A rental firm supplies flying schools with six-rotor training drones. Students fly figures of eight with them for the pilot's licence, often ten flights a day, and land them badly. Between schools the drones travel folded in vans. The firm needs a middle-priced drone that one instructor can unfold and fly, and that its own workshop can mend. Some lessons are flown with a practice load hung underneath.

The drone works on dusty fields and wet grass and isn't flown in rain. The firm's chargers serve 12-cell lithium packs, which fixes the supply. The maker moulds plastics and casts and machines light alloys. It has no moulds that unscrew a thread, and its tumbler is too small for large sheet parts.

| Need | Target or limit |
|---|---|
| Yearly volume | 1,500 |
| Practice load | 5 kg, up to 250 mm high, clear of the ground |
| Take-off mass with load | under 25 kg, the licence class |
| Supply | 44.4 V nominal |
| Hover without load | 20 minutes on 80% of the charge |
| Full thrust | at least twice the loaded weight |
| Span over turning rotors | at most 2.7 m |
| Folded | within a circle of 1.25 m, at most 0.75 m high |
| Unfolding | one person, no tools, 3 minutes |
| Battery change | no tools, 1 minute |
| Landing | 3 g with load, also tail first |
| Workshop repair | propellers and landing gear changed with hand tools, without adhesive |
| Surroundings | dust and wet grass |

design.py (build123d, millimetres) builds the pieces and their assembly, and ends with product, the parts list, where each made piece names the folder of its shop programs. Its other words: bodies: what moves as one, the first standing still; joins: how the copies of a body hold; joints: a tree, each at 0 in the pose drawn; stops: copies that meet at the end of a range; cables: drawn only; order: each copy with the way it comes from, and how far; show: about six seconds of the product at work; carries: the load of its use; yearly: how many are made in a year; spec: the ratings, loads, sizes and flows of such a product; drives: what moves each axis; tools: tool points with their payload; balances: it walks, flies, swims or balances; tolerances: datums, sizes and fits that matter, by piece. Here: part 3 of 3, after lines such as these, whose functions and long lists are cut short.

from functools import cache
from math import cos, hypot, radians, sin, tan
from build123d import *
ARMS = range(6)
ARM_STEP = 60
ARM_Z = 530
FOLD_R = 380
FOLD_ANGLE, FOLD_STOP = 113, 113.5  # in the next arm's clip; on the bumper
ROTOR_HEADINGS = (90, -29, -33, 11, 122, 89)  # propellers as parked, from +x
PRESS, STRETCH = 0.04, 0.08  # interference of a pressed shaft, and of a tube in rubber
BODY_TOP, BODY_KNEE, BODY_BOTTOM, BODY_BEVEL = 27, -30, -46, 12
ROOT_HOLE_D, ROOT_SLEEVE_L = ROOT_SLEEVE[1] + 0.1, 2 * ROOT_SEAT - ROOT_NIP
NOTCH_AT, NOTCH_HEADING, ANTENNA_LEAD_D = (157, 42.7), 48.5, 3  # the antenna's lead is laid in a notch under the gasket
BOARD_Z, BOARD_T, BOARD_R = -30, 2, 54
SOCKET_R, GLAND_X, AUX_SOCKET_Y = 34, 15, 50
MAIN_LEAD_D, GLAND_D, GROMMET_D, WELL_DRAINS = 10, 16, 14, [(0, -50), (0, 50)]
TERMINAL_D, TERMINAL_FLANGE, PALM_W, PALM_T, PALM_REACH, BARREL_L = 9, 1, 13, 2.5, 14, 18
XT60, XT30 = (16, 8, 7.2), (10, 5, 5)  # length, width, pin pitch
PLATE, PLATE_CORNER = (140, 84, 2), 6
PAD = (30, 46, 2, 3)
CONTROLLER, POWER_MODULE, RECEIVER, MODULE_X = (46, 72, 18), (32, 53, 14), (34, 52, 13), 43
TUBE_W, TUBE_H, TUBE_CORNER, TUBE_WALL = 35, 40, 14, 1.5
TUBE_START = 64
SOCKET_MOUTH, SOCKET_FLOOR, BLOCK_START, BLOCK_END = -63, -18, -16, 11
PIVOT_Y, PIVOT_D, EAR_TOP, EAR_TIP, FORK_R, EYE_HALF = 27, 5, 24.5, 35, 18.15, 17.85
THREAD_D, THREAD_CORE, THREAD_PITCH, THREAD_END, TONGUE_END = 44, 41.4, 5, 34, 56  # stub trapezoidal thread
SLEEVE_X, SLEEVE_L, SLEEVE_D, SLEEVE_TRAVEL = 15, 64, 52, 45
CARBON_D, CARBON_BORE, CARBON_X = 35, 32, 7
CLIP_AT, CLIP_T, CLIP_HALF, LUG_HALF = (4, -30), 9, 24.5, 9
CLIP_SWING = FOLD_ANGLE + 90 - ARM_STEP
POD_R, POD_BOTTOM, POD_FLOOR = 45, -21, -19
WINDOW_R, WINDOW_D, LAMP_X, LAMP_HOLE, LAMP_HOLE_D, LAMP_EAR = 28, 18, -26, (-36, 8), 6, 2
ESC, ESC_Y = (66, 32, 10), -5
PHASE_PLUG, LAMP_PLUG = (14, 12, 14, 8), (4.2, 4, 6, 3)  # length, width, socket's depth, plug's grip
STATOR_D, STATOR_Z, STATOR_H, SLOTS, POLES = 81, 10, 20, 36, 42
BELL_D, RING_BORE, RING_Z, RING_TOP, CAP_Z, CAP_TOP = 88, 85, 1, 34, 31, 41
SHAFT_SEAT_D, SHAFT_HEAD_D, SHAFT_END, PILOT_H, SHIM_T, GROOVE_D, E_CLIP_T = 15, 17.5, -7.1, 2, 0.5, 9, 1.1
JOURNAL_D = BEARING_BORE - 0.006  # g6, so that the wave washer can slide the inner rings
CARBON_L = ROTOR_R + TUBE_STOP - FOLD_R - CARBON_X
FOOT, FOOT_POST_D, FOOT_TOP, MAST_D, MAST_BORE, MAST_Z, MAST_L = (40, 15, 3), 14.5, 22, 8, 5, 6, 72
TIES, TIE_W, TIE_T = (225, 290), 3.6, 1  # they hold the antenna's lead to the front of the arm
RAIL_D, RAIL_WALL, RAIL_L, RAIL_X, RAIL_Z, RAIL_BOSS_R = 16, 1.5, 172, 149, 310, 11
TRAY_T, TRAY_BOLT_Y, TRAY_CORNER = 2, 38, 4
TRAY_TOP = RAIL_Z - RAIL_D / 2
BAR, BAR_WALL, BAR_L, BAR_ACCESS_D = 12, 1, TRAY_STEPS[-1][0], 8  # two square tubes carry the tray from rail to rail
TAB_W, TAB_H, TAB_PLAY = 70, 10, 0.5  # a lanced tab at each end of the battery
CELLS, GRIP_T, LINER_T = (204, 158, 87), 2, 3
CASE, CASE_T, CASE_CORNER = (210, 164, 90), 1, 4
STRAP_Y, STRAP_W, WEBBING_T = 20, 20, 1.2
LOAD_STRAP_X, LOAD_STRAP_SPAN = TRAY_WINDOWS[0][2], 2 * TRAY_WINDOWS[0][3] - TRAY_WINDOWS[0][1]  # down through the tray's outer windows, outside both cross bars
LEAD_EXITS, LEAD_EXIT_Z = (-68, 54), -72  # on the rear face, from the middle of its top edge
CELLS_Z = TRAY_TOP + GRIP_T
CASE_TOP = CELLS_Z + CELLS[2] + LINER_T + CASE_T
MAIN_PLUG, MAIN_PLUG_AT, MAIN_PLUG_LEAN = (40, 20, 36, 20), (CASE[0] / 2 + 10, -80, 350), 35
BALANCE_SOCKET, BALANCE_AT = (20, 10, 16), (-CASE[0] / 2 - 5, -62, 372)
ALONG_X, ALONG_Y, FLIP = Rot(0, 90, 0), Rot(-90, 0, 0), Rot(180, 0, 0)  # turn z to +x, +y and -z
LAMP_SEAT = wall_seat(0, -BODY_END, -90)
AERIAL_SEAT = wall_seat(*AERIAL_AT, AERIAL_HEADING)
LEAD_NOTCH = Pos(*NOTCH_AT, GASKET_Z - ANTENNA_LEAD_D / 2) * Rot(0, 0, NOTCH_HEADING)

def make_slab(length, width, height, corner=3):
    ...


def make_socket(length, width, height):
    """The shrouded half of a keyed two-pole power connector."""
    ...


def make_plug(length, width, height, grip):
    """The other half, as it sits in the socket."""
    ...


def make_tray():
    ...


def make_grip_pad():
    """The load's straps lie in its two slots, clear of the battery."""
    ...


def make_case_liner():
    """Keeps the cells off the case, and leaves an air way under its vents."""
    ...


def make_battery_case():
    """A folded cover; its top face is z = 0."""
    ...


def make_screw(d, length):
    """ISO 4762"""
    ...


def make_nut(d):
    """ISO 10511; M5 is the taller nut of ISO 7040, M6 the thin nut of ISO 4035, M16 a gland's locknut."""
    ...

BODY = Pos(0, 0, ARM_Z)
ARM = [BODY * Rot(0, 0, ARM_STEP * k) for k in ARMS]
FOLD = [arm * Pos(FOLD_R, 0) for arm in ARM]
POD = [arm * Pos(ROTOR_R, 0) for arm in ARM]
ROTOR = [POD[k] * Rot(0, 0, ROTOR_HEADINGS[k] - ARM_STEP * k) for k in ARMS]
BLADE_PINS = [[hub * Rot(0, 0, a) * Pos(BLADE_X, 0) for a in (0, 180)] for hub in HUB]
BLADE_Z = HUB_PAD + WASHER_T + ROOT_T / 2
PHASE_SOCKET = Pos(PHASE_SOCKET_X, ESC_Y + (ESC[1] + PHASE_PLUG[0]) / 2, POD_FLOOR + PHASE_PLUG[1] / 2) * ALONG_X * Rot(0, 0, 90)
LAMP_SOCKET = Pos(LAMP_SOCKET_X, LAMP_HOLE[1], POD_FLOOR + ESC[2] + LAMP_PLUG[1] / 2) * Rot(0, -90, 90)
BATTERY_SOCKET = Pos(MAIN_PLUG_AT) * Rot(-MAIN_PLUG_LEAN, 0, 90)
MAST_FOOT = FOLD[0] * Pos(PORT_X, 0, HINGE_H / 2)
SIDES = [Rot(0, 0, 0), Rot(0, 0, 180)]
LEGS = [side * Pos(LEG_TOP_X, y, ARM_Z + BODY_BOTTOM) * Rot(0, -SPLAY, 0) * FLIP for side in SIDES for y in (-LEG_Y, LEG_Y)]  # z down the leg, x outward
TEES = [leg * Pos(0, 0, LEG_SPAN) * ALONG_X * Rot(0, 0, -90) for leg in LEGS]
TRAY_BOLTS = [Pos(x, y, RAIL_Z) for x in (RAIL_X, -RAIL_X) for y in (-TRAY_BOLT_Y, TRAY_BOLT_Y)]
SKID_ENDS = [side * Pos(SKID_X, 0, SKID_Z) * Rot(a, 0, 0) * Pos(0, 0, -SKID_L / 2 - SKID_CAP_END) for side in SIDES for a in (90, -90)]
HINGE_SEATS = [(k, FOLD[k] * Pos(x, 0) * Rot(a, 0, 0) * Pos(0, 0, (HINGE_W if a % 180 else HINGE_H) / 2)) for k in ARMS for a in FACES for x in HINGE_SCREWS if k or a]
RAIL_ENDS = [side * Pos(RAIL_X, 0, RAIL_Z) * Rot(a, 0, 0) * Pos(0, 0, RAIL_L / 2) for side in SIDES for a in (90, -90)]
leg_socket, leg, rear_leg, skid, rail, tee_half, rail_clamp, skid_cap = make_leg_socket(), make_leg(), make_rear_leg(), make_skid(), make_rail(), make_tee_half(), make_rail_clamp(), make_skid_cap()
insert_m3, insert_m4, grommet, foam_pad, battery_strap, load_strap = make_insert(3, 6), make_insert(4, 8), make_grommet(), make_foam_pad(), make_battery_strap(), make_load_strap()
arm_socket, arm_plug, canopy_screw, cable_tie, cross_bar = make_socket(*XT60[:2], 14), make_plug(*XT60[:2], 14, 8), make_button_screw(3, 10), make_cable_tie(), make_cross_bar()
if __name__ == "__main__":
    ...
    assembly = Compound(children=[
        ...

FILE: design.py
        *[end * skid_cap for end in SKID_ENDS],  # Skid cap
        Pos(0, 0, TRAY_TOP - TRAY_T) * make_tray(),  # Battery tray-1
        *[Pos(-BAR_L / 2, y, TRAY_TOP - TRAY_T - BAR / 2) * cross_bar for y in (-TRAY_BOLT_Y, TRAY_BOLT_Y)],  # Cross bar
        *[place * FLIP * Pos(0, 0, RAIL_D / 2 + TRAY_T + BAR_WALL) * make_screw(4, 25) for place in TRAY_BOLTS],  # Tray bolt
        *[place * Pos(0, 0, RAIL_D / 2) * make_nut(4) for place in TRAY_BOLTS],  # Tray nut
        Pos(0, 0, TRAY_TOP) * make_grip_pad(),  # Grip pad-1
        *[Pos(x, 0, TRAY_TOP - TRAY_T - BAR) * load_strap for x in (-LOAD_STRAP_X, LOAD_STRAP_X)],  # Load strap
        Pos(0, 0, CELLS_Z) * make_slab(*CELLS),  # Battery-1
        Pos(0, 0, CELLS_Z + CELLS[2]) * make_case_liner(),  # Case liner-1
        Pos(0, 0, CASE_TOP) * make_battery_case(),  # Battery case-1
        *[Pos(x, -CASE[1] / 2, CASE_TOP + LEAD_EXIT_Z) * ALONG_Y * grommet for x in LEAD_EXITS],  # Grommet
        *[Pos(0, y, TRAY_TOP - TRAY_T) * battery_strap for y in (-STRAP_Y, STRAP_Y)],  # Battery strap
        BATTERY_SOCKET * make_socket(*MAIN_PLUG[:3]),  # Battery socket-1
        BATTERY_SOCKET * make_plug(*MAIN_PLUG),  # Main plug-1
        Pos(BALANCE_AT) * Rot(0, 0, 90) * make_socket(*BALANCE_SOCKET),  # Balance socket-1
    ])


# ---------------------------------------------------------------- The product

def one(name, k):
    """The copy that belongs to arm or leg k."""
    return f"{name}-{k + 1}"


def several(name, count, k=0):
    return [f"{name}-{k * count + i + 1}" for i in range(count)]


def of_arm(name, k):
    """A body or joint of arm k."""
    return f"{name} {k % 6 + 1}"


def blades(k):
    return several("Propeller blade CCW" if k % 2 else "Propeller blade CW", 2, k // 2)


def blade_joints(k):
    return [of_arm("blade", k) + side for side in "ab"]


def spot(place, *xyz):
    return [round(v, 3) for v in (place * Pos(*xyz)).position]


def way(place, *xyz):
    return [round(v, 6) for v in ((place * Pos(*xyz)).position - place.position).normalized()]


def made(material, finish, *names):
    return {name: {"folder": name.lower().replace(" ", "_"), "material": material, "finish": finish} for name in names}


def standard(size, *names):
    return {name: {"bought": size, "material": "stainless steel 304", "finish": "stainless steel"} for name in names}


def unit(name, material, finish, grams, **more):
    return {"bought": name, "material": material, "finish": finish, "grams": grams, **more}


MOTOR_KIT = "frameless outrunner motor 8120, 36 slots, 42 poles, 100 rpm/V, 48 V 3000 W peak"
pieces = {
    **made("PA6-GF30", "#1d1e21 plastic", "Lower body", "Upper body", "Hinge", "Knuckle", "Lock saddle", "Lock sleeve", "Leg socket", "Rail clamp", "Tee half"),
    **made("PA6-GF30", "#3a3e45 plastic", "Propeller blade CW", "Propeller blade CCW"),
    **made("acetal (POM)", "#1d1e21 plastic", "Clip"),
    **made("ASA", "#2450e0 plastic", "Canopy"),
    **made("rubber EPDM", "black rubber", "Root collar", "Skid cap", "Grip pad"),
    **made("foam", "black foam", "Gasket", "Foam pad", "Case liner"),
    **made("FR4", "green", "Distribution board"),
    **made("phenolic laminate", "black plastic", "Electronics plate"),
    **made("aluminium 6063-T6", "black anodised", "Inner tube", "Mast", "Cross bar"),
    **made("aluminium 6061-T6", "black anodised", "Leg", "Rear leg", "Skid", "Rail", "Propeller hub", "Hub strap"),
    **made("aluminium 6061-T6", "aluminium", "Mast foot"),
    **made("aluminium 5052-H32", "black anodised", "Battery tray", "Battery case"),
    **made("aluminium A380", "black paint", "Pod mount", "Clamp cap", "Rotor cap"),
    **made("aluminium A380", "aluminium", "Stator carrier"),
    **made("mild steel S235", "black paint", "Rotor ring"),
    **made("stainless steel 303", "stainless steel", "Shaft"),
    **standard("ISO4762 M3x5", "Hinge screw"),
    **standard("ISO4762 M3x8", "Board screw", "Plate screw", "Foot screw"),
    **standard("ISO4762 M3x10", "Hub screw"),
    **standard("ISO4762 M3x12", "Clamp screw"),
    **standard("ISO4762 M3x16", "Pinch screw", "Tee screw"),
    **standard("ISO4762 M3x25", "Carrier screw"),
    **standard("ISO4762 M3x30", "Rail bolt"),
    **standard("ISO4762 M3x35", "Foot bolt"),
    **standard("ISO4762 M3x55", "Clip bolt"),
    **standard("ISO4762 M4x12", "Socket screw"),
    **standard("ISO4762 M4x14", "Rim screw"),
    **standard("ISO4762 M4x25", "Tray bolt"),
    **standard("ISO4762 M4x35", "Leg bolt"),
    **standard("ISO4762 M4x55", "Root bolt"),
    **standard("ISO4762 M5x16", "Strap bolt"),
    **standard("ISO4762 M5x60", "Pivot bolt"),
    **standard("ISO7380 M3x10", "Canopy screw"),
    **standard("ISO7380 M6x10", "Terminal screw"),
    **standard("ISO4026 M3x3", "Mast set screw"),
    **standard("ISO10511 M3", "Clip nut", "Pinch nut", "Rail nut", "Tee nut", "Foot nut"),
    **standard("ISO10511 M4", "Root nut", "Leg nut", "Tray nut"),
    **standard("ISO7040 M5", "Pivot nut"),
    **standard("ISO4035 M6x0.75", "Aerial nut"),
    **standard("ISO7089 M4", "Rim washer"),
    **standard("ISO7089 M5", "Pivot washer"),
    **standard("ISO2338 8x18", "Blade pin"),
    **standard("DIN6799 9", "Shaft clip"),
    **{name: {"bought": "INSERT M3x6"} for name in ("Canopy insert", "Board insert", "Plate insert")},
    **{name: {"bought": "INSERT M4x8"} for name in ("Leg insert", "Rim insert")},
    "Thrust washer": {"bought": "NYLON M5"},
    "Sealing washer": {"bought": "NYLON M3"},
    "Clip O-ring": {"bought": "ORING 3x1.5"},
    "Blade O-ring": {"bought": "ORING 16x1.5"},
    "Cable gland": {"bought": "GLAND M16", "finish": "black plastic"},
    "Gland nut": unit("gland locknut M16 x 1.5", "PA6", "black plastic", 0.8, threads=[{"male": False, "d": GLAND_D, "pitch": 1.5, "from": [0, 0, 0], "to": [0, 0, 5]}]),
    "Bearing outer ring": {"bought": "BEARING 6901"},
    "Bearing inner ring": {"bought": "BEARING 6901"},
    "Shim": unit("shim washer DIN 988 12 x 18 x 0.5", "stainless steel 304", "stainless steel", 0.55),
    "Wave washer": unit("wave washer 12.1 x 15.6 x 0.3, three waves, 1500 MPa strip, 0.6 free, 30 N at 0.4", "stainless spring steel 301", "stainless steel", 0.18, flexible=True),
    "Shaft cover": unit("flanged protective cap 21 x 5", "PA6", "black plastic", 0.6),
    "Root sleeve": unit(f"spacer sleeve 4.2 x 6 x {ROOT_SLEEVE_L}", "stainless steel 304", "stainless steel", 5.2),
    "Root washer": unit("large washer ISO 7093 M4", "stainless steel 304", "stainless steel", 0.8),
    "Pod rivet": unit("blind rivet ISO 15983 3.2 x 8", "stainless steel 304", "blackened steel", 0.6, set=True),
    "Blade bush": unit("bronze plain bush 8 x 10 x 9", "phosphor bronze", "bronze", 2.2),
    "Blade washer": unit("nylon friction washer 8.2 x 21 x 0.5", "PA6", "black plastic", 0.2),
    "Outer tube": unit(f"roll-wrapped twill carbon tube 35 x 32, {CARBON_L} long, jig-drilled", "carbon fibre", "#26282c plastic", 94),
    "Stator": unit(MOTOR_KIT, "electrical steel M270-35A", "steel", 291),
    "Winding": unit(MOTOR_KIT, "copper", "copper", 72),
    "Rotor magnets": unit(MOTOR_KIT, "neodymium", "nickel", 55),
    "Speed controller": unit("potted sensorless FOC motor driver (ESC) 6-12S 80 A", "aluminium", "black plastic", 70),
    "Navigation lamp": unit("LED navigation lamp 5 V 1 W with lens and brass-bushed ears", "PC", "#c9c9c4 plastic", 9),
    "Status lamp": unit("RGB LED status lamp 5 V 0.5 W with lens", "PC", "#8e9090 plastic", 6),
    "Flight controller": unit("flight controller 5 V 3 W with gyroscopes, accelerometers and barometer", "aluminium", "black plastic", 87),

    "Power module": unit("power module 18-100 V to 5 V 3 A, with fuse and voltage sensor", "aluminium", "black plastic", 41),
    "Receiver": unit("2.4 GHz radio receiver and data link 5 V 1 W", "ABS", "dark grey plastic", 25),
    "Satellite antenna": unit("GNSS antenna with compass 5 V 0.5 W", "ASA", "black plastic", 45),
    "Aerial": unit("2.4 GHz elbow whip aerial, bulkhead mount", "TPE", "black plastic", 12, threads=[{"male": True, "d": 6, "pitch": 0.75, "from": [0, 0, 0], "to": [0, 0, -8]}]),
    "Arm socket": unit("XT60 keyed connector pair 60 A", "PA6", "#e6b422 plastic", 3.5),
    "Arm plug": unit("XT60 keyed connector pair 60 A", "PA6", "#e6b422 plastic", 3.5),
    "Module socket": unit("XT30 keyed connector pair 15 A", "PA6", "#e6b422 plastic", 1),
    "Module plug": unit("XT30 keyed connector pair 15 A", "PA6", "#e6b422 plastic", 1),
    "Phase socket": unit("MT60 keyed three-pole connector pair 60 A", "PA6", "#e6b422 plastic", 3.5),
    "Phase plug": unit("MT60 keyed three-pole connector pair 60 A", "PA6", "#e6b422 plastic", 3.5),
    "Lamp socket": unit("keyed two-pole 1.25 mm connector pair 1 A", "PA6", "white plastic", 0.1),
    "Lamp plug": unit("keyed two-pole 1.25 mm connector pair 1 A", "PA6", "white plastic", 0.1),
    "Battery socket": unit("keyed anti-spark connector pair 350 A, 12 mm contacts", "PA6", "black plastic", 42),
    "Main plug": unit("keyed anti-spark connector pair 350 A, 12 mm contacts", "PA6", "#d99a1c plastic", 42),
    "Balance socket": unit("keyed 13-way balance connector", "PA6", "#d99a1c plastic", 3),
    "Main terminal": unit("solder-in power terminal M6 350 A", "brass C360", "tin", 3.5, threads=[{"male": False, "d": 6, "pitch": 1, "from": [0, 0, -TERMINAL_FLANGE], "to": [0, 0, 8]}]),
    "Cable lug": unit("right-angle crimp lug 25 mm2 M6, narrow palm", "copper", "tin", 9),
    "Battery": unit("lithium polymer battery pack 12S 44.4 V 16 Ah 25C with BMS protection, fuse and thermistor", "lithium polymer", "#d5d5d0 plastic", 3800),
    "Battery strap": unit("hook-and-loop webbing strap 20 x 700", "fabric", "black fabric", 14, flexible=True),
    "Load strap": unit("polyester lashing strap 20 x 1200 with cam buckle", "fabric", "black fabric", 45, flexible=True),
    "Grommet": unit("rubber cable grommet 10 x 14 x 1", "rubber EPDM", "black rubber", 0.7),
    "Cable tie": unit("cable tie 3.6 x 200", "PA6", "black plastic", 0.6, flexible=True),
    "Bumper": unit("self-adhesive rubber bumper 9 x 6 x 3", "rubber EPDM", "black rubber", 0.2),
    "Rail plug": unit("rubber tube end plug 16 x 1.5", "rubber EPDM", "black rubber", 1.2),
    "Port plug": unit("rubber blanking plug 8", "rubber EPDM", "black rubber", 0.5),
}

VERTICAL = [0, 0, 1]
SLEEVE_TURN = 360 * SLEEVE_TRAVEL / THREAD_PITCH


def stowed(k):
    """Joint values that set hub k across its arm and lay both blades back along the tube."""
    turn = (90 - (ROTOR_HEADINGS[k] - ARM_STEP * k) + 180) % 360 - 180
    return {of_arm("rotor", k): turn, **dict(zip(blade_joints(k), (90, -90)))}


ALL_STOWED = {name: value for k in ARMS for name, value in stowed(k).items()}
ALL_UNLOCKED = {of_arm("sleeve", k): SLEEVE_TURN for k in ARMS}
LEG_TUBES = ["Rear leg-1", "Leg-1", "Leg-2", "Rear leg-2"]  # in the order of LEGS

bodies, joints, drives = {"frame": ["Lower body-1"]}, [], []
joins = [
    # The knurled inserts are melted in, and the grommets sit in their holes by their lips
    *[[c, "Battery case-1", "press"] for c in several("Grommet", 2)],
    *[[c, "Upper body-1", "press"] for c in several("Canopy insert", 6) + several("Plate insert", 4)],
    *[[c, "Lower body-1", "press"] for c in several("Board insert", 4) + several("Leg insert", 16) + several("Rim insert", 12)],
    *[[c, "Distribution board-1", "solder"] for c in several("Arm socket", 6) + several("Main terminal", 2) + ["Module socket-1"]],
    *[[c, "Inner tube-1", "tie"] for c in several("Cable tie", 2)],
    *[[pad, c, "glue"] for pad, module in zip(several("Foam pad", 3), ("Flight controller-1", "Power module-1", "Receiver-1")) for c in (module, "Electronics plate-1")],
    *[[one("Port plug", k - 1), one("Hinge", k), "press"] for k in ARMS[1:]],
    *[[one("Rail clamp", i), LEG_TUBES[i], "clamp"] for i in range(4)],
    *[[one("Rail plug", i), one("Rail", i // 2), "press"] for i in range(4)],
    *[[one("Skid cap", i), one("Skid", i // 2), "press"] for i in range(4)],
    *[[c, "Battery case-1", "tie"] for c in several("Battery strap", 2)],  # closed by hook and loop, and opened for each change of battery
    *[[c, "Battery tray-1", "tie"] for c in several("Load strap", 2)],  # taken off for flights without load
    ["Gasket-1", "Upper body-1", "glue"], ["Status lamp-1", "Upper body-1", "glue"], ["Satellite antenna-1", "Mast-1", "glue"], ["Balance socket-1", "Battery case-1", "glue"],
    ["Grip pad-1", "Battery tray-1", "glue"], ["Case liner-1", "Battery-1", "glue"], ["Case liner-1", "Battery case-1", "glue"], ["Battery socket-1", "Battery case-1", "glue"],
]
for k in ARMS:
    arm, rotor = of_arm("arm", k), of_arm("rotor", k)
    bodies[arm] = [one(n, k) for n in ("Outer tube", "Knuckle", "Lock saddle", "Pod mount", "Clamp cap", "Speed controller", "Navigation lamp", "Stator carrier", "Stator", "Winding")]
    bodies[arm] += [one(n, k) for n in ("Bumper", "Shaft cover", "Phase socket", "Phase plug", "Lamp socket", "Lamp plug")]
    bodies[arm] += several("Clamp screw", 4, k) + several("Carrier screw", 4, k) + several("Bearing outer ring", 2, k) + several("Thrust washer", 2, k) + several("Pod rivet", 2, k)
    bodies[of_arm("sleeve", k)], bodies[of_arm("clip", k)] = [one("Lock sleeve", k)], [one("Clip", k)]
    bodies[rotor] = [one(n, k) for n in ("Rotor cap", "Shaft", "Wave washer", "Shim", "Shaft clip", "Rotor ring", "Rotor magnets", "Propeller hub", "Hub strap")]
    bodies[rotor] += several("Bearing inner ring", 2, k) + several("Hub screw", 4, k) + several("Blade pin", 2, k)
    bodies[rotor] += several("Blade washer", 4, k) + several("Strap bolt", 2, k)
    joins += [[one(a, k), one(b, k), how] for a, b, how in (
        ("Root collar", "Inner tube", "press"), ("Knuckle", "Outer tube", "glue"), ("Pod mount", "Outer tube", "clamp"), ("Clamp cap", "Outer tube", "clamp"),
        ("Speed controller", "Pod mount", "glue"), ("Stator", "Stator carrier", "glue"), ("Shaft", "Rotor cap", "press"), ("Rotor ring", "Rotor cap", "glue"),
        ("Rotor magnets", "Rotor ring", "glue"), ("Lock saddle", "Outer tube", "glue"), ("Bumper", "Pod mount", "glue"), ("Shaft cover", "Stator carrier", "glue"),
        ("Phase socket", "Speed controller", "glue"), ("Lamp socket", "Speed controller", "glue"))]  # the sockets are potted in with their leads
    joins += [[c, one("Knuckle", k), "glue"] for c in several("Thrust washer", 2, k)]
    joins += [[c, one("Outer tube", k), "stake"] for c in several("Pod rivet", 2, k)]
    joins += [[c, one(host, k), "press"] for name, count, host in (
        ("Bearing outer ring", 2, "Stator carrier"), ("Blade pin", 2, "Propeller hub")) for c in several(name, count, k)]
    # The arms close into a ring together: those ahead are folded first, and the one behind waits part of the way.
    others = {of_arm("fold", k + i): FOLD_ANGLE if i < 5 else 70 for i in range(1, 6)}
    joints += [
        # The sleeve holds the arm straight; folded, the tube snaps into the next arm's clip; without the clip, the pod's bumper meets that arm's hinge.
        {"name": of_arm("fold", k), "type": "hinge", "on": "frame", "moves": arm, "at": spot(FOLD[k], 0, PIVOT_Y, 0), "axis": VERTICAL, "range": [0, FOLD_STOP],
         "after": {**ALL_STOWED, **ALL_UNLOCKED, **others}, "holds_by": [one("Lock sleeve", k), one("Hinge", k)]},
        # The thread lets go after four turns, and the sleeve then slides freely as far as the pod
        {"name": of_arm("sleeve", k), "type": "screw", "on": arm, "moves": of_arm("sleeve", k), "at": spot(FOLD[k], SLEEVE_X, 0, 0), "axis": way(ARM[k], 1, 0, 0),
         "pitch": THREAD_PITCH, "range": [0, SLEEVE_TURN], "comes_out": True},
        {"name": of_arm("clip", k), "type": "hinge", "on": "frame", "moves": of_arm("clip", k), "at": spot(FOLD[k], *CLIP_AT, 0), "axis": VERTICAL, "range": [0, 177],
         "holds_by": [one("Clip O-ring", k), one("Clip", k)]},
        {"name": rotor, "type": "hinge", "on": arm, "moves": rotor, "at": spot(POD[k], 0, 0, STATOR_Z), "axis": VERTICAL},
    ]
    for i, (name, blade, pin) in enumerate(zip(blade_joints(k), blades(k), BLADE_PINS[k])):
        bush, o_ring = one("Blade bush", 2 * k + i), one("Blade O-ring", 2 * k + i)
        bodies[name] = [blade, bush, o_ring]
        joins.append([bush, blade, "glue"])
        joints.append({"name": name, "type": "hinge", "on": rotor, "moves": name, "at": spot(pin, 0, 0, BLADE_Z), "axis": VERTICAL, "range": [-104, 115] if k % 2 else [-115, 104],
                       "holds_by": [o_ring, several("Blade washer", 4, k)[2 + i]]})
    # Direct drive at 0.095 N m/A: 19 A rated, and 58 A peak while the rotor speeds up. A full battery sags to 43 V under all six, which then reach 4050 rpm: 122 N and 47 A each.
    drives.append({"joint": rotor, "by": [one("Stator", k), one("Rotor magnets", k)], "rated": 1.8, "peak": 5.5, "speed": 24300, "brake": False})


def put(copies, direction=None, travel=40, **more):
    step = {"put": [copies] if isinstance(copies, str) else copies, **more}
    return {**step, "from": direction, "travel": travel} if direction else step


def group(name, steps, direction, travel):
    return [{"group": name, "steps": steps}, put("@" + name, direction, travel)]


ABOVE, BELOW = [0, 0, 1], [0, 0, -1]


def inner_arm_steps(k):
    out = way(ARM[k], 1, 0, 0)
    return group(of_arm("inner arm", k), [
        put(one("Inner tube", k)),
        put(one("Root collar", k), out, 210), put(one("Hinge", k), out, 60),
        *[put(one("Hinge screw", i), way(seat, 0, 0, 1), 15) for i, (j, seat) in enumerate(HINGE_SEATS) if j == k],
        *([put(one("Port plug", k - 1), ABOVE)] if k else [put("Mast foot-1", ABOVE), put(several("Foot screw", 2), ABOVE)]),
        put(one("Clip O-ring", k), ABOVE), put(one("Clip", k), way(ARM[k], 0, -1, 0)), put(one("Clip bolt", k), ABOVE, 70), put(one("Clip nut", k), BELOW),
    ], ABOVE, 70)


def landing_steps(side):
    pair, steps = (2 * side, 2 * side + 1), [put(one("Rail", side))]
    for i, end in zip(pair, (-1, 1)):
        down, up, across, back = way(LEGS[i], 0, 0, 1), way(LEGS[i], 0, 0, -1), way(LEGS[i], 0, 1, 0), way(LEGS[i], 0, -1, 0)
        steps += [put(one("Rail clamp", i), way(SIDES[side], 0, end, 0)), put(one("Rail bolt", i), up), put(one("Rail nut", i), down), put(one("Rail plug", i), way(RAIL_ENDS[i], 0, 0, 1)),
                  put(LEG_TUBES[i], down, 200), put(one("Pinch screw", i), across, 25), put(one("Pinch nut", i), back, 20)]
    face, rear = way(TEES[pair[0]], 0, 0, 1), way(TEES[pair[0]], 0, 0, -1)
    halves = several("Tee half", 4, side)
    steps += [put(halves[1::2], rear), put(one("Skid", side), face), put(halves[0::2], face),
              put(several("Tee screw", 4, side) + several("Foot bolt", 4, side), face, 45), put(several("Tee nut", 4, side) + several("Foot nut", 4, side), rear),
              *[put(one("Skid cap", i), way(SKID_ENDS[i], 0, 0, -1), 70) for i in pair]]
    return [*group(f"landing gear {side + 1}", steps, down, 60), put(several("Leg bolt", 2, side), across, 45), put(several("Leg nut", 2, side), back, 20)]


def outer_arm_steps(k):
    out, aside = way(ARM[k], 1, 0, 0), way(ARM[k], 0, 1, 0)
    outer, inner = several("Bearing outer ring", 2, k), several("Bearing inner ring", 2, k)
    thrust, pivot, rivets = (several(name, 2, k) for name in ("Thrust washer", "Pivot washer", "Pod rivet"))
    bell = group(of_arm("bell", k), [put(one("Rotor cap", k)), put(one("Shaft", k), ABOVE, 60), put(one("Rotor ring", k), BELOW, 50), put(one("Rotor magnets", k), BELOW, 50)], ABOVE, 50)
    motor = group(of_arm("motor", k), [
        put(one("Stator carrier", k)), put([outer[1], inner[1]], ABOVE), put([one("Stator", k), one("Winding", k)], ABOVE), put(one("Wave washer", k), ABOVE),
        *bell, put([outer[0], inner[0]], BELOW), put(one("Shim", k), BELOW), put(one("Shaft clip", k), way(ROTOR[k], -1, 0, 0), 60), put(one("Shaft cover", k), BELOW),
    ], ABOVE, 40)
    return [
        *group(of_arm("boom", k), [put(one("Knuckle", k)), put(one("Outer tube", k), out), put(one("Lock saddle", k), aside), put(thrust[0], ABOVE), put(thrust[1], BELOW)], aside, 70),
        put(pivot[0], ABOVE), put(one("Pivot bolt", k), ABOVE, 70), put(pivot[1], BELOW), put(one("Pivot nut", k), BELOW),
        put(one("Lock sleeve", k), path=[[SLEEVE_TRAVEL * v for v in out], [CARBON_L * v for v in out]], lead=THREAD_PITCH, at=spot(FOLD[k], 0, 0, 0)),
        *group(of_arm("pod", k), [put(one("Pod mount", k)), put(one("Speed controller", k), ABOVE), put([one("Phase socket", k), one("Phase plug", k)], ABOVE), put(one("Navigation lamp", k), BELOW),
                                  put([one("Lamp socket", k), one("Lamp plug", k)], ABOVE), *motor, put(several("Carrier screw", 4, k), BELOW), put(one("Bumper", k), aside)], out, 60),
        put(one("Clamp cap", k), ABOVE, 50), put(rivets[0], ABOVE), put(rivets[1], BELOW), put(several("Clamp screw", 4, k), ABOVE),
    ]


def propeller_steps(k):
    washers = several("Blade washer", 4, k)
    steps = [put(one("Propeller hub", k)), put(several("Blade pin", 2, k), ABOVE), put(washers[:2], ABOVE)]
    for name in blade_joints(k):
        blade, bush, o_ring = bodies[name]
        steps += group(name, [put(blade), put(bush, ABOVE), put(o_ring, ABOVE)], ABOVE, 40)
    steps += [put(c, ABOVE) for c in (washers[2:], one("Hub strap", k), several("Strap bolt", 2, k))]
    return [*group(of_arm("propeller", k), steps, ABOVE, 40), put(several("Hub screw", 4, k), ABOVE)]


# Hub screws, strap bolts and socket screws are bought with a nylon locking patch, and are new at each change.
# Other steel threads without a locknut get threadlocker, and the bearings' outer rings retaining compound.
# Torques, on top of a locknut's own: root bolts 2 N m, down onto their sleeves; rim screws 1.2; strap bolts 4; terminal screws 4; pod clamps and bolts across the undercarriage's tubes 0.5; hinge screws 0.3.
# A motor's shaft is greased and slides through the upper bearing. The lower bearing follows under a ram on both its rings, with the carrier's flange in a collet.
#   The shim is made up in steps of 0.1 until the bell, pushed down, sinks 0.05 to 0.15 before its wave washer is flat.
# The rivets clock each pod as they are pushed in, and are set once its clamp is tight.
# Each bell is balanced to G6.3 with putty between the cap's vanes. Blades are weighed and paired within 0.1 g; each propeller is then balanced on a mandrel by scraping the heavier blade's underside.
# Each lead is threaded as its arm or unit goes on. The main leads' lugs are hooked up through the floor and screwed under the board before it is lowered; the glands, already on the leads, are tightened last.
# A motor is plugged in while it is held over its cup. The other plugs, listed here with their sockets, are pushed home afterwards
order = [
    put("Lower body-1"), put(several("Board insert", 4) + several("Rim insert", 12), ABOVE, 50), put(several("Leg insert", 16), BELOW), put(several("Cable gland", 2), BELOW), put(several("Gland nut", 2), ABOVE, 50),
    *group("board", [put("Distribution board-1"), *[put([one("Arm socket", k), one("Arm plug", k)], ABOVE) for k in ARMS], put(["Module socket-1", "Module plug-1"], ABOVE),
                     *[put(several(name, 2), BELOW) for name in ("Main terminal", "Cable lug", "Terminal screw")]], ABOVE, 60),
    put(several("Board screw", 4), ABOVE, 50),
    *[step for k in ARMS for step in inner_arm_steps(k)],
    *group("deck", [put("Upper body-1"), put(several("Canopy insert", 6) + several("Plate insert", 4), ABOVE), put("Status lamp-1", way(LAMP_SEAT, 0, 0, 1)),
                    put("Aerial-1", way(AERIAL_SEAT, 0, 0, 1)), put("Aerial nut-1", path=[[6 * v for v in way(AERIAL_SEAT, 0, 0, -1)], [0, 0, 30]])], ABOVE, 130),
    put(several("Root sleeve", 12), ABOVE, 70), put(several("Root washer", 12), ABOVE), put(several("Root bolt", 12), ABOVE, 70), put(several("Root washer", 12, 1), BELOW), put(several("Root nut", 12), BELOW),
    put(several("Rim washer", 12), ABOVE), put(several("Rim screw", 12), ABOVE, 50),
    put(several("Leg socket", 4), BELOW), put(several("Socket screw", 16), BELOW), *landing_steps(0), *landing_steps(1),
    put("Battery tray-1", BELOW), put(several("Cross bar", 2), BELOW), put(several("Tray bolt", 4), BELOW, 45), put(several("Tray nut", 4), ABOVE), put("Grip pad-1", ABOVE), put(several("Load strap", 2), in_place="tied"),
    *[step for k in ARMS for step in outer_arm_steps(k)],
    put("Electronics plate-1", ABOVE), put(several("Plate screw", 4), ABOVE), put(several("Foam pad", 3), ABOVE), put(["Flight controller-1", "Power module-1", "Receiver-1"], ABOVE),
    put("Mast-1", ABOVE), put("Mast set screw-1", [0, 1, 0]), put("Satellite antenna-1", ABOVE), put(several("Cable tie", 2), in_place="tied"),
    put("Gasket-1", ABOVE), put("Canopy-1", ABOVE), put(several("Sealing washer", 6), ABOVE), put(several("Canopy screw", 6), ABOVE),
    *[step for k in ARMS for step in propeller_steps(k)],
    {"group": "battery", "steps": [put("Battery-1"), put("Case liner-1", ABOVE), put("Battery case-1", ABOVE, 100), put(several("Grommet", 2), BELOW), put("Balance socket-1", [-1, 0, 0])]},
    put("@battery", path=[[0, 0, TAB_H + 1], [0, -260, 0]]),
    put(several("Battery strap", 2), in_place="tied"), put(["Battery socket-1", "Main plug-1"], [0, -1, 0], 60),
]


def run(body, place, *points):
    """Points (x, y, z, direction) of a cable, given in the frame of place."""
    return [[body, spot(place, x, y, z), way(place, *heading)] for x, y, z, heading in points]


def cable(d, colour, through):
    return {"d": d, "finish": f"{colour} plastic", "through": through}


X, Y, Z, NX, NY, NZ = (1, 0, 0), (0, 1, 0), (0, 0, 1), (-1, 0, 0), (0, -1, 0), (0, 0, -1)
BANK_Z = BODY_TOP + PLATE[2] + PAD[2] + 7
CONTROLLER_BANK, POWER_BANK, RECEIVER_BANK = (size[1] / 2 + 4 for size in (CONTROLLER, POWER_MODULE, RECEIVER))
PLUG_TOP, AUX_TOP, ESC_END = BOARD_Z + BOARD_T + 22, BOARD_Z + BOARD_T + 16, -ESC[0] / 2
SNAKE, SNAKE_PITCH = 10, 45
RED = "#b3141c"
POLES_OF_SUPPLY = ((1, RED), (-1, "black"))


def snake(x, side, half_waves):
    """Arcs from wall to wall of a tube, as (x, y, direction), starting at a crest."""
    return [(x + SNAKE_PITCH * i / 2, side * SNAKE * cos(radians(90 * i)), (1, -1.1 * side * sin(radians(90 * i)), 0)) for i in range(2 * half_waves + 1)]


def arm_cables(k):
    arm, leads = of_arm("arm", k), []

    def loom(aside, up):
        """The sleeved bundle passes the root sleeves on one side and the hinge screws down the middle. It snakes in both tubes, with 55 of slack for the 45 that the fold draws."""
        inner = [(98, -SNAKE, X), *snake(140, -1, 3), (320, -3, X), (FOLD_R + BLOCK_START, 3, X)]
        outer = [(-CARBON_X, 3, X), *snake(55, -1, 6)]
        inner, outer = ([(x, y + aside, up, heading) for x, y, heading in points] for points in (inner, outer))
        return run("frame", ARM[k], *inner) + run(arm, FOLD[k], *outer) + run(arm, POD[k] * Pos(-62, 0, -6.5) * Rot(45, 0, 0), (0, aside, up, (4, -1, -1)))

    leads.append(cable(9.6, "black", loom(0, 0)))  # the braided sleeve
    for s, colour in POLES_OF_SUPPLY:
        leads.append(cable(4.2, colour, run("frame", ARM[k], (SOCKET_R, s * XT60[2] / 2, PLUG_TOP, Z), (SOCKET_R + 15, s * XT60[2] / 2, PLUG_TOP + 14, X))
                           + loom(0, -2.1 * s) + run(arm, POD[k], (ESC_END, 2.1 * s, -13, X))))
    port = (7.5, 2.5, -2.5, -7.5, -12.5, 12.5)[k]
    drop = run("frame", BODY, (port, -CONTROLLER_BANK, BANK_Z, NY), (port, -CONTROLLER_BANK - 9, BANK_Z - 9, NZ))
    if k < 4:
        drop += run("frame", BODY, (port, -CONTROLLER_BANK, BANK_Z - 18, Y)) + run("frame", ARM[k], (SOCKET_R, 0, 17, X))
    leads.append(cable(2.4, "white", drop + run("frame", ARM[k], (TUBE_START, 0, 11, (4, 0, -1))) + loom(2.6, 0) + run(arm, POD[k], (ESC_END, 0, -10.4, X))))
    # The phase leads lie in a loop over the speed controller, long enough to lift the motor clear of its cup.
    for lane in (-3.6, 0, 3.6):
        r = PHASE_SOCKET.position.Y + lane
        leads.append(cable(3.5, "black", run(arm, POD[k] * PHASE_SOCKET, (lane, 0, sum(PHASE_PLUG[2:]), Z))
                           + run(arm, POD[k], (14, r, -9.5, (2, 0, 1)), (14 + r, 0, -6.2, NY), (14, -r, -6.5, NX), (-12, -r - 2.5, -6.5, NX), (-9.5 - r, -5.5, -6.5, Y), (-12 - r, 8, STATOR_Z - 1.5, (-1, 0, 5)))))
    return leads + [cable(1.8, "black", run(arm, POD[k] * LAMP_SOCKET, (0, 0, sum(LAMP_PLUG[2:]), Z)) + run(arm, POD[k], (-30, LAMP_HOLE[1], -7, NX), (*LAMP_HOLE, -13, NZ), (*LAMP_HOLE, POD_BOTTOM, NZ)))]


cables = [lead for k in ARMS for lead in arm_cables(k)]
MAIN_PIN, GLAND_TIP = MAIN_PLUG[0] / 4, ARM_Z + BODY_BOTTOM - 25
OVER_CASE = {1: [(-34, -22, 415, (-1, -5, -3)), (0, -61, 402, X), (45, -55, 411, (3, 2, 2)), (84, -38, 426, X)], -1: [(35, -4, 425, (5, 0, -3)), (82, -16, 417, (6, -2, 1))]}
ROUND_REAR = {1: [(-86, -116, 351, (-1, 0, 2)), (-55, -108, 404, X), (12, -98, 378, (3, 0, -2)), (38, -101, 349, (3, 0, -3)), (82, -107, 329, X)],
              -1: [(86, -118, 316, (6, 0, -1)), (118, -90, 327, (0, 5, 3))]}
for (s, colour), exit_x in zip(POLES_OF_SUPPLY, LEAD_EXITS):
    cables += [
        cable(MAIN_LEAD_D, colour, run("frame", Pos(), (exit_x, -CELLS[1] / 2, CASE_TOP + LEAD_EXIT_Z, NY), (exit_x, -CASE[1] / 2, CASE_TOP + LEAD_EXIT_Z, NY), *ROUND_REAR[s])
              + run("frame", BATTERY_SOCKET, (-s * MAIN_PIN, 0, 0, Z))),
        cable(MAIN_LEAD_D, colour, run("frame", Pos(), (-s * GLAND_X, 0, ARM_Z + BOARD_Z - TERMINAL_FLANGE - BARREL_L, NZ), (-s * GLAND_X, 0, GLAND_TIP, NZ), *OVER_CASE[s])
              + run("frame", BATTERY_SOCKET, (-s * MAIN_PIN, 0, sum(MAIN_PLUG[2:]), NZ))),
        cable(1.8, colour, run("frame", BODY, (s * XT30[2] / 2, AUX_SOCKET_Y, AUX_TOP, Z), (6 + 2 * s, 58, 27, Z), (28, 62 - 2 * s, 42, X), (48 - 2 * s, POWER_BANK, BANK_Z, NY))),
    ]
BESIDE_TUBE = (TUBE_W + ANTENNA_LEAD_D) / 2
cables += [
    cable(1.2, "black", run("frame", BODY * AERIAL_SEAT, (0, 0, -8, NZ), (0, 6, -13, Y), (0, 13, -13, Y), (0, 19, -20, NZ))
          + run("frame", BODY, (-MODULE_X - 30, -70, 44, X), (-MODULE_X - 5, -RECEIVER_BANK, BANK_Z, Y))),
    cable(4, "black", run("frame", Pos(), (LEAD_EXITS[0], -CELLS[1] / 2, CELLS_Z + 5, NY), (-85, -96, 309, NX), (BALANCE_AT[0], -78, 325, (0, 1, 1)), (*BALANCE_AT, Z))),
    *[cable(1.3, colour, run("frame", BODY, (36 * s, bank, BANK_Z + z, Y), (25 * s, 52, BANK_Z + z, (-s, 0, 0)), (14 * s, CONTROLLER_BANK, BANK_Z + z, NY)))
      for s, bank in ((1, POWER_BANK), (-1, RECEIVER_BANK)) for z, colour in ((-2.54, "black"), (0, RED), (2.54, "yellow"))],
    cable(2.4, "black", run("frame", BODY, (16.5, -CONTROLLER_BANK, BANK_Z, NY), (0, -138, 32, NY), (0, -149, 22, NZ)) + run("frame", BODY * LAMP_SEAT, (0, 0, -2.5, Z))),
    # The antenna's lead is laid, plug and all, down the mast, along the front of the arm and through the notch under the gasket
    cable(ANTENNA_LEAD_D, "black", run("frame", MAST_FOOT, (0, 9, MAST_Z + MAST_L - 9.5, NZ), (0, 9, FOOT_TOP, NZ), (-10, 23, -8, (-2, 0, -3)), (-30, 22, -22, NX))
          + run("frame", ARM[0], *[(x, BESIDE_TUBE, 0, NX) for x in reversed(TIES)], (186, 34, 10, (-2, 3, 1)), (174, 52, 21, (-3, 1, 1)))
          + run("frame", BODY * LEAD_NOTCH, (2, 0, 0, NX), (-4, 0, 0, NX)) + run("frame", BODY, (135, 36, 34, (-3, 1, 1)), (30, 72, 47, NX), (3, CONTROLLER_BANK, BANK_Z, NY))),
]


def spun(turns):
    """Neighbouring rotors turn opposite ways."""
    return {of_arm("rotor", k): 360 * turns * (1 if k % 2 else -1) + stowed(k)[of_arm("rotor", k)] for k in ARMS}


product = {
    "name": "Hexacopter training drone",
    "yearly": 1500,
    "pieces": pieces,
    "bodies": bodies,
    "joins": joins,
    "joints": joints,
    "stops": [{"joint": of_arm("fold", k), "at": 0, "between": [one("Lock saddle", k), one("Hinge", k)]} for k in ARMS]
    + [{"joint": of_arm("fold", k), "at": FOLD_STOP, "between": [one("Bumper", k), one("Hinge", (k + 1) % 6)]} for k in ARMS],
    "drives": drives,
    # The shaft is ground: its journal slides in the bearings, and its seat is always tight in the rotor cap.
    "tolerances": {
        "Shaft": {"features": [{"at": [JOURNAL_D / 2, 0, STATOR_Z], "size": "h6", "ra": 0.4}, {"at": [(SHAFT_SEAT_D + PRESS) / 2, 0, RING_TOP], "size": "h6", "ra": 0.4}]},
        "Rotor cap": {"features": [{"at": [SHAFT_SEAT_D / 2, 0, RING_TOP], "size": "H7", "ra": 0.8}]},
    },
    "tools": [{"on": "Battery tray-1", "at": [0, 0, TRAY_TOP - TRAY_T], "payload_kg": 5}],
    "balances": True,
    # 44.4 V rail (50.4 V full): battery, 350 A plug (the only isolator), 25 mm2 silicone pair, M6 lugs, distribution board with a surge clamp.
    #   38 A in hover, 284 A at full throttle (4 times the weight in thrust), and 348 A for the moment in which all six rotors speed up at peak torque; plug, terminals and board are sized for that.
    #   Motors 1 to 6: XT60 and a 12 AWG pair in a braided sleeve through the arm to the 80 A speed controller, then an MT60 and three 14 AWG phase leads; 19 A rated, 58 A peak. No brakes or encoders.
    #   Power module: a 3 A fuse on the board, XT30 and a 20 AWG pair, 0.2 A.
    # 5 V rail: power module, 3 A, to the flight controller, which feeds receiver, satellite antenna and status lamp through their signal leads.
    #   Each speed controller takes its throttle pulses by a three-core lead and feeds its own navigation lamp. The motors are disarmed by radio.
    "cables": cables,
    "order": order,
    "show": [
        {"move": spun(6), "light": True, "seconds": 3},
        {"move": {name: ALL_STOWED[name] for k in ARMS for name in blade_joints(k)}, "seconds": 0.8},
        {"move": ALL_UNLOCKED, "seconds": 0.7},
        {"move": {**{of_arm("fold", k): 100 for k in ARMS}, **{of_arm("clip", k): CLIP_SWING for k in ARMS}}, "seconds": 1.5},
        {"move": {of_arm("fold", k): FOLD_ANGLE for k in ARMS}, "seconds": 0.5},
    ],
    "carries": [{"on": ["Battery tray-1"], "newtons": 50}],
    "spec": {"grams": 16000, "volts": 44.4, "watts": 1700, "run_hours": 0.33, "loads": [{"on": "Battery tray-1", "newtons": 270, "way": BELOW, "at": [0, 0, TRAY_TOP]}]},
}
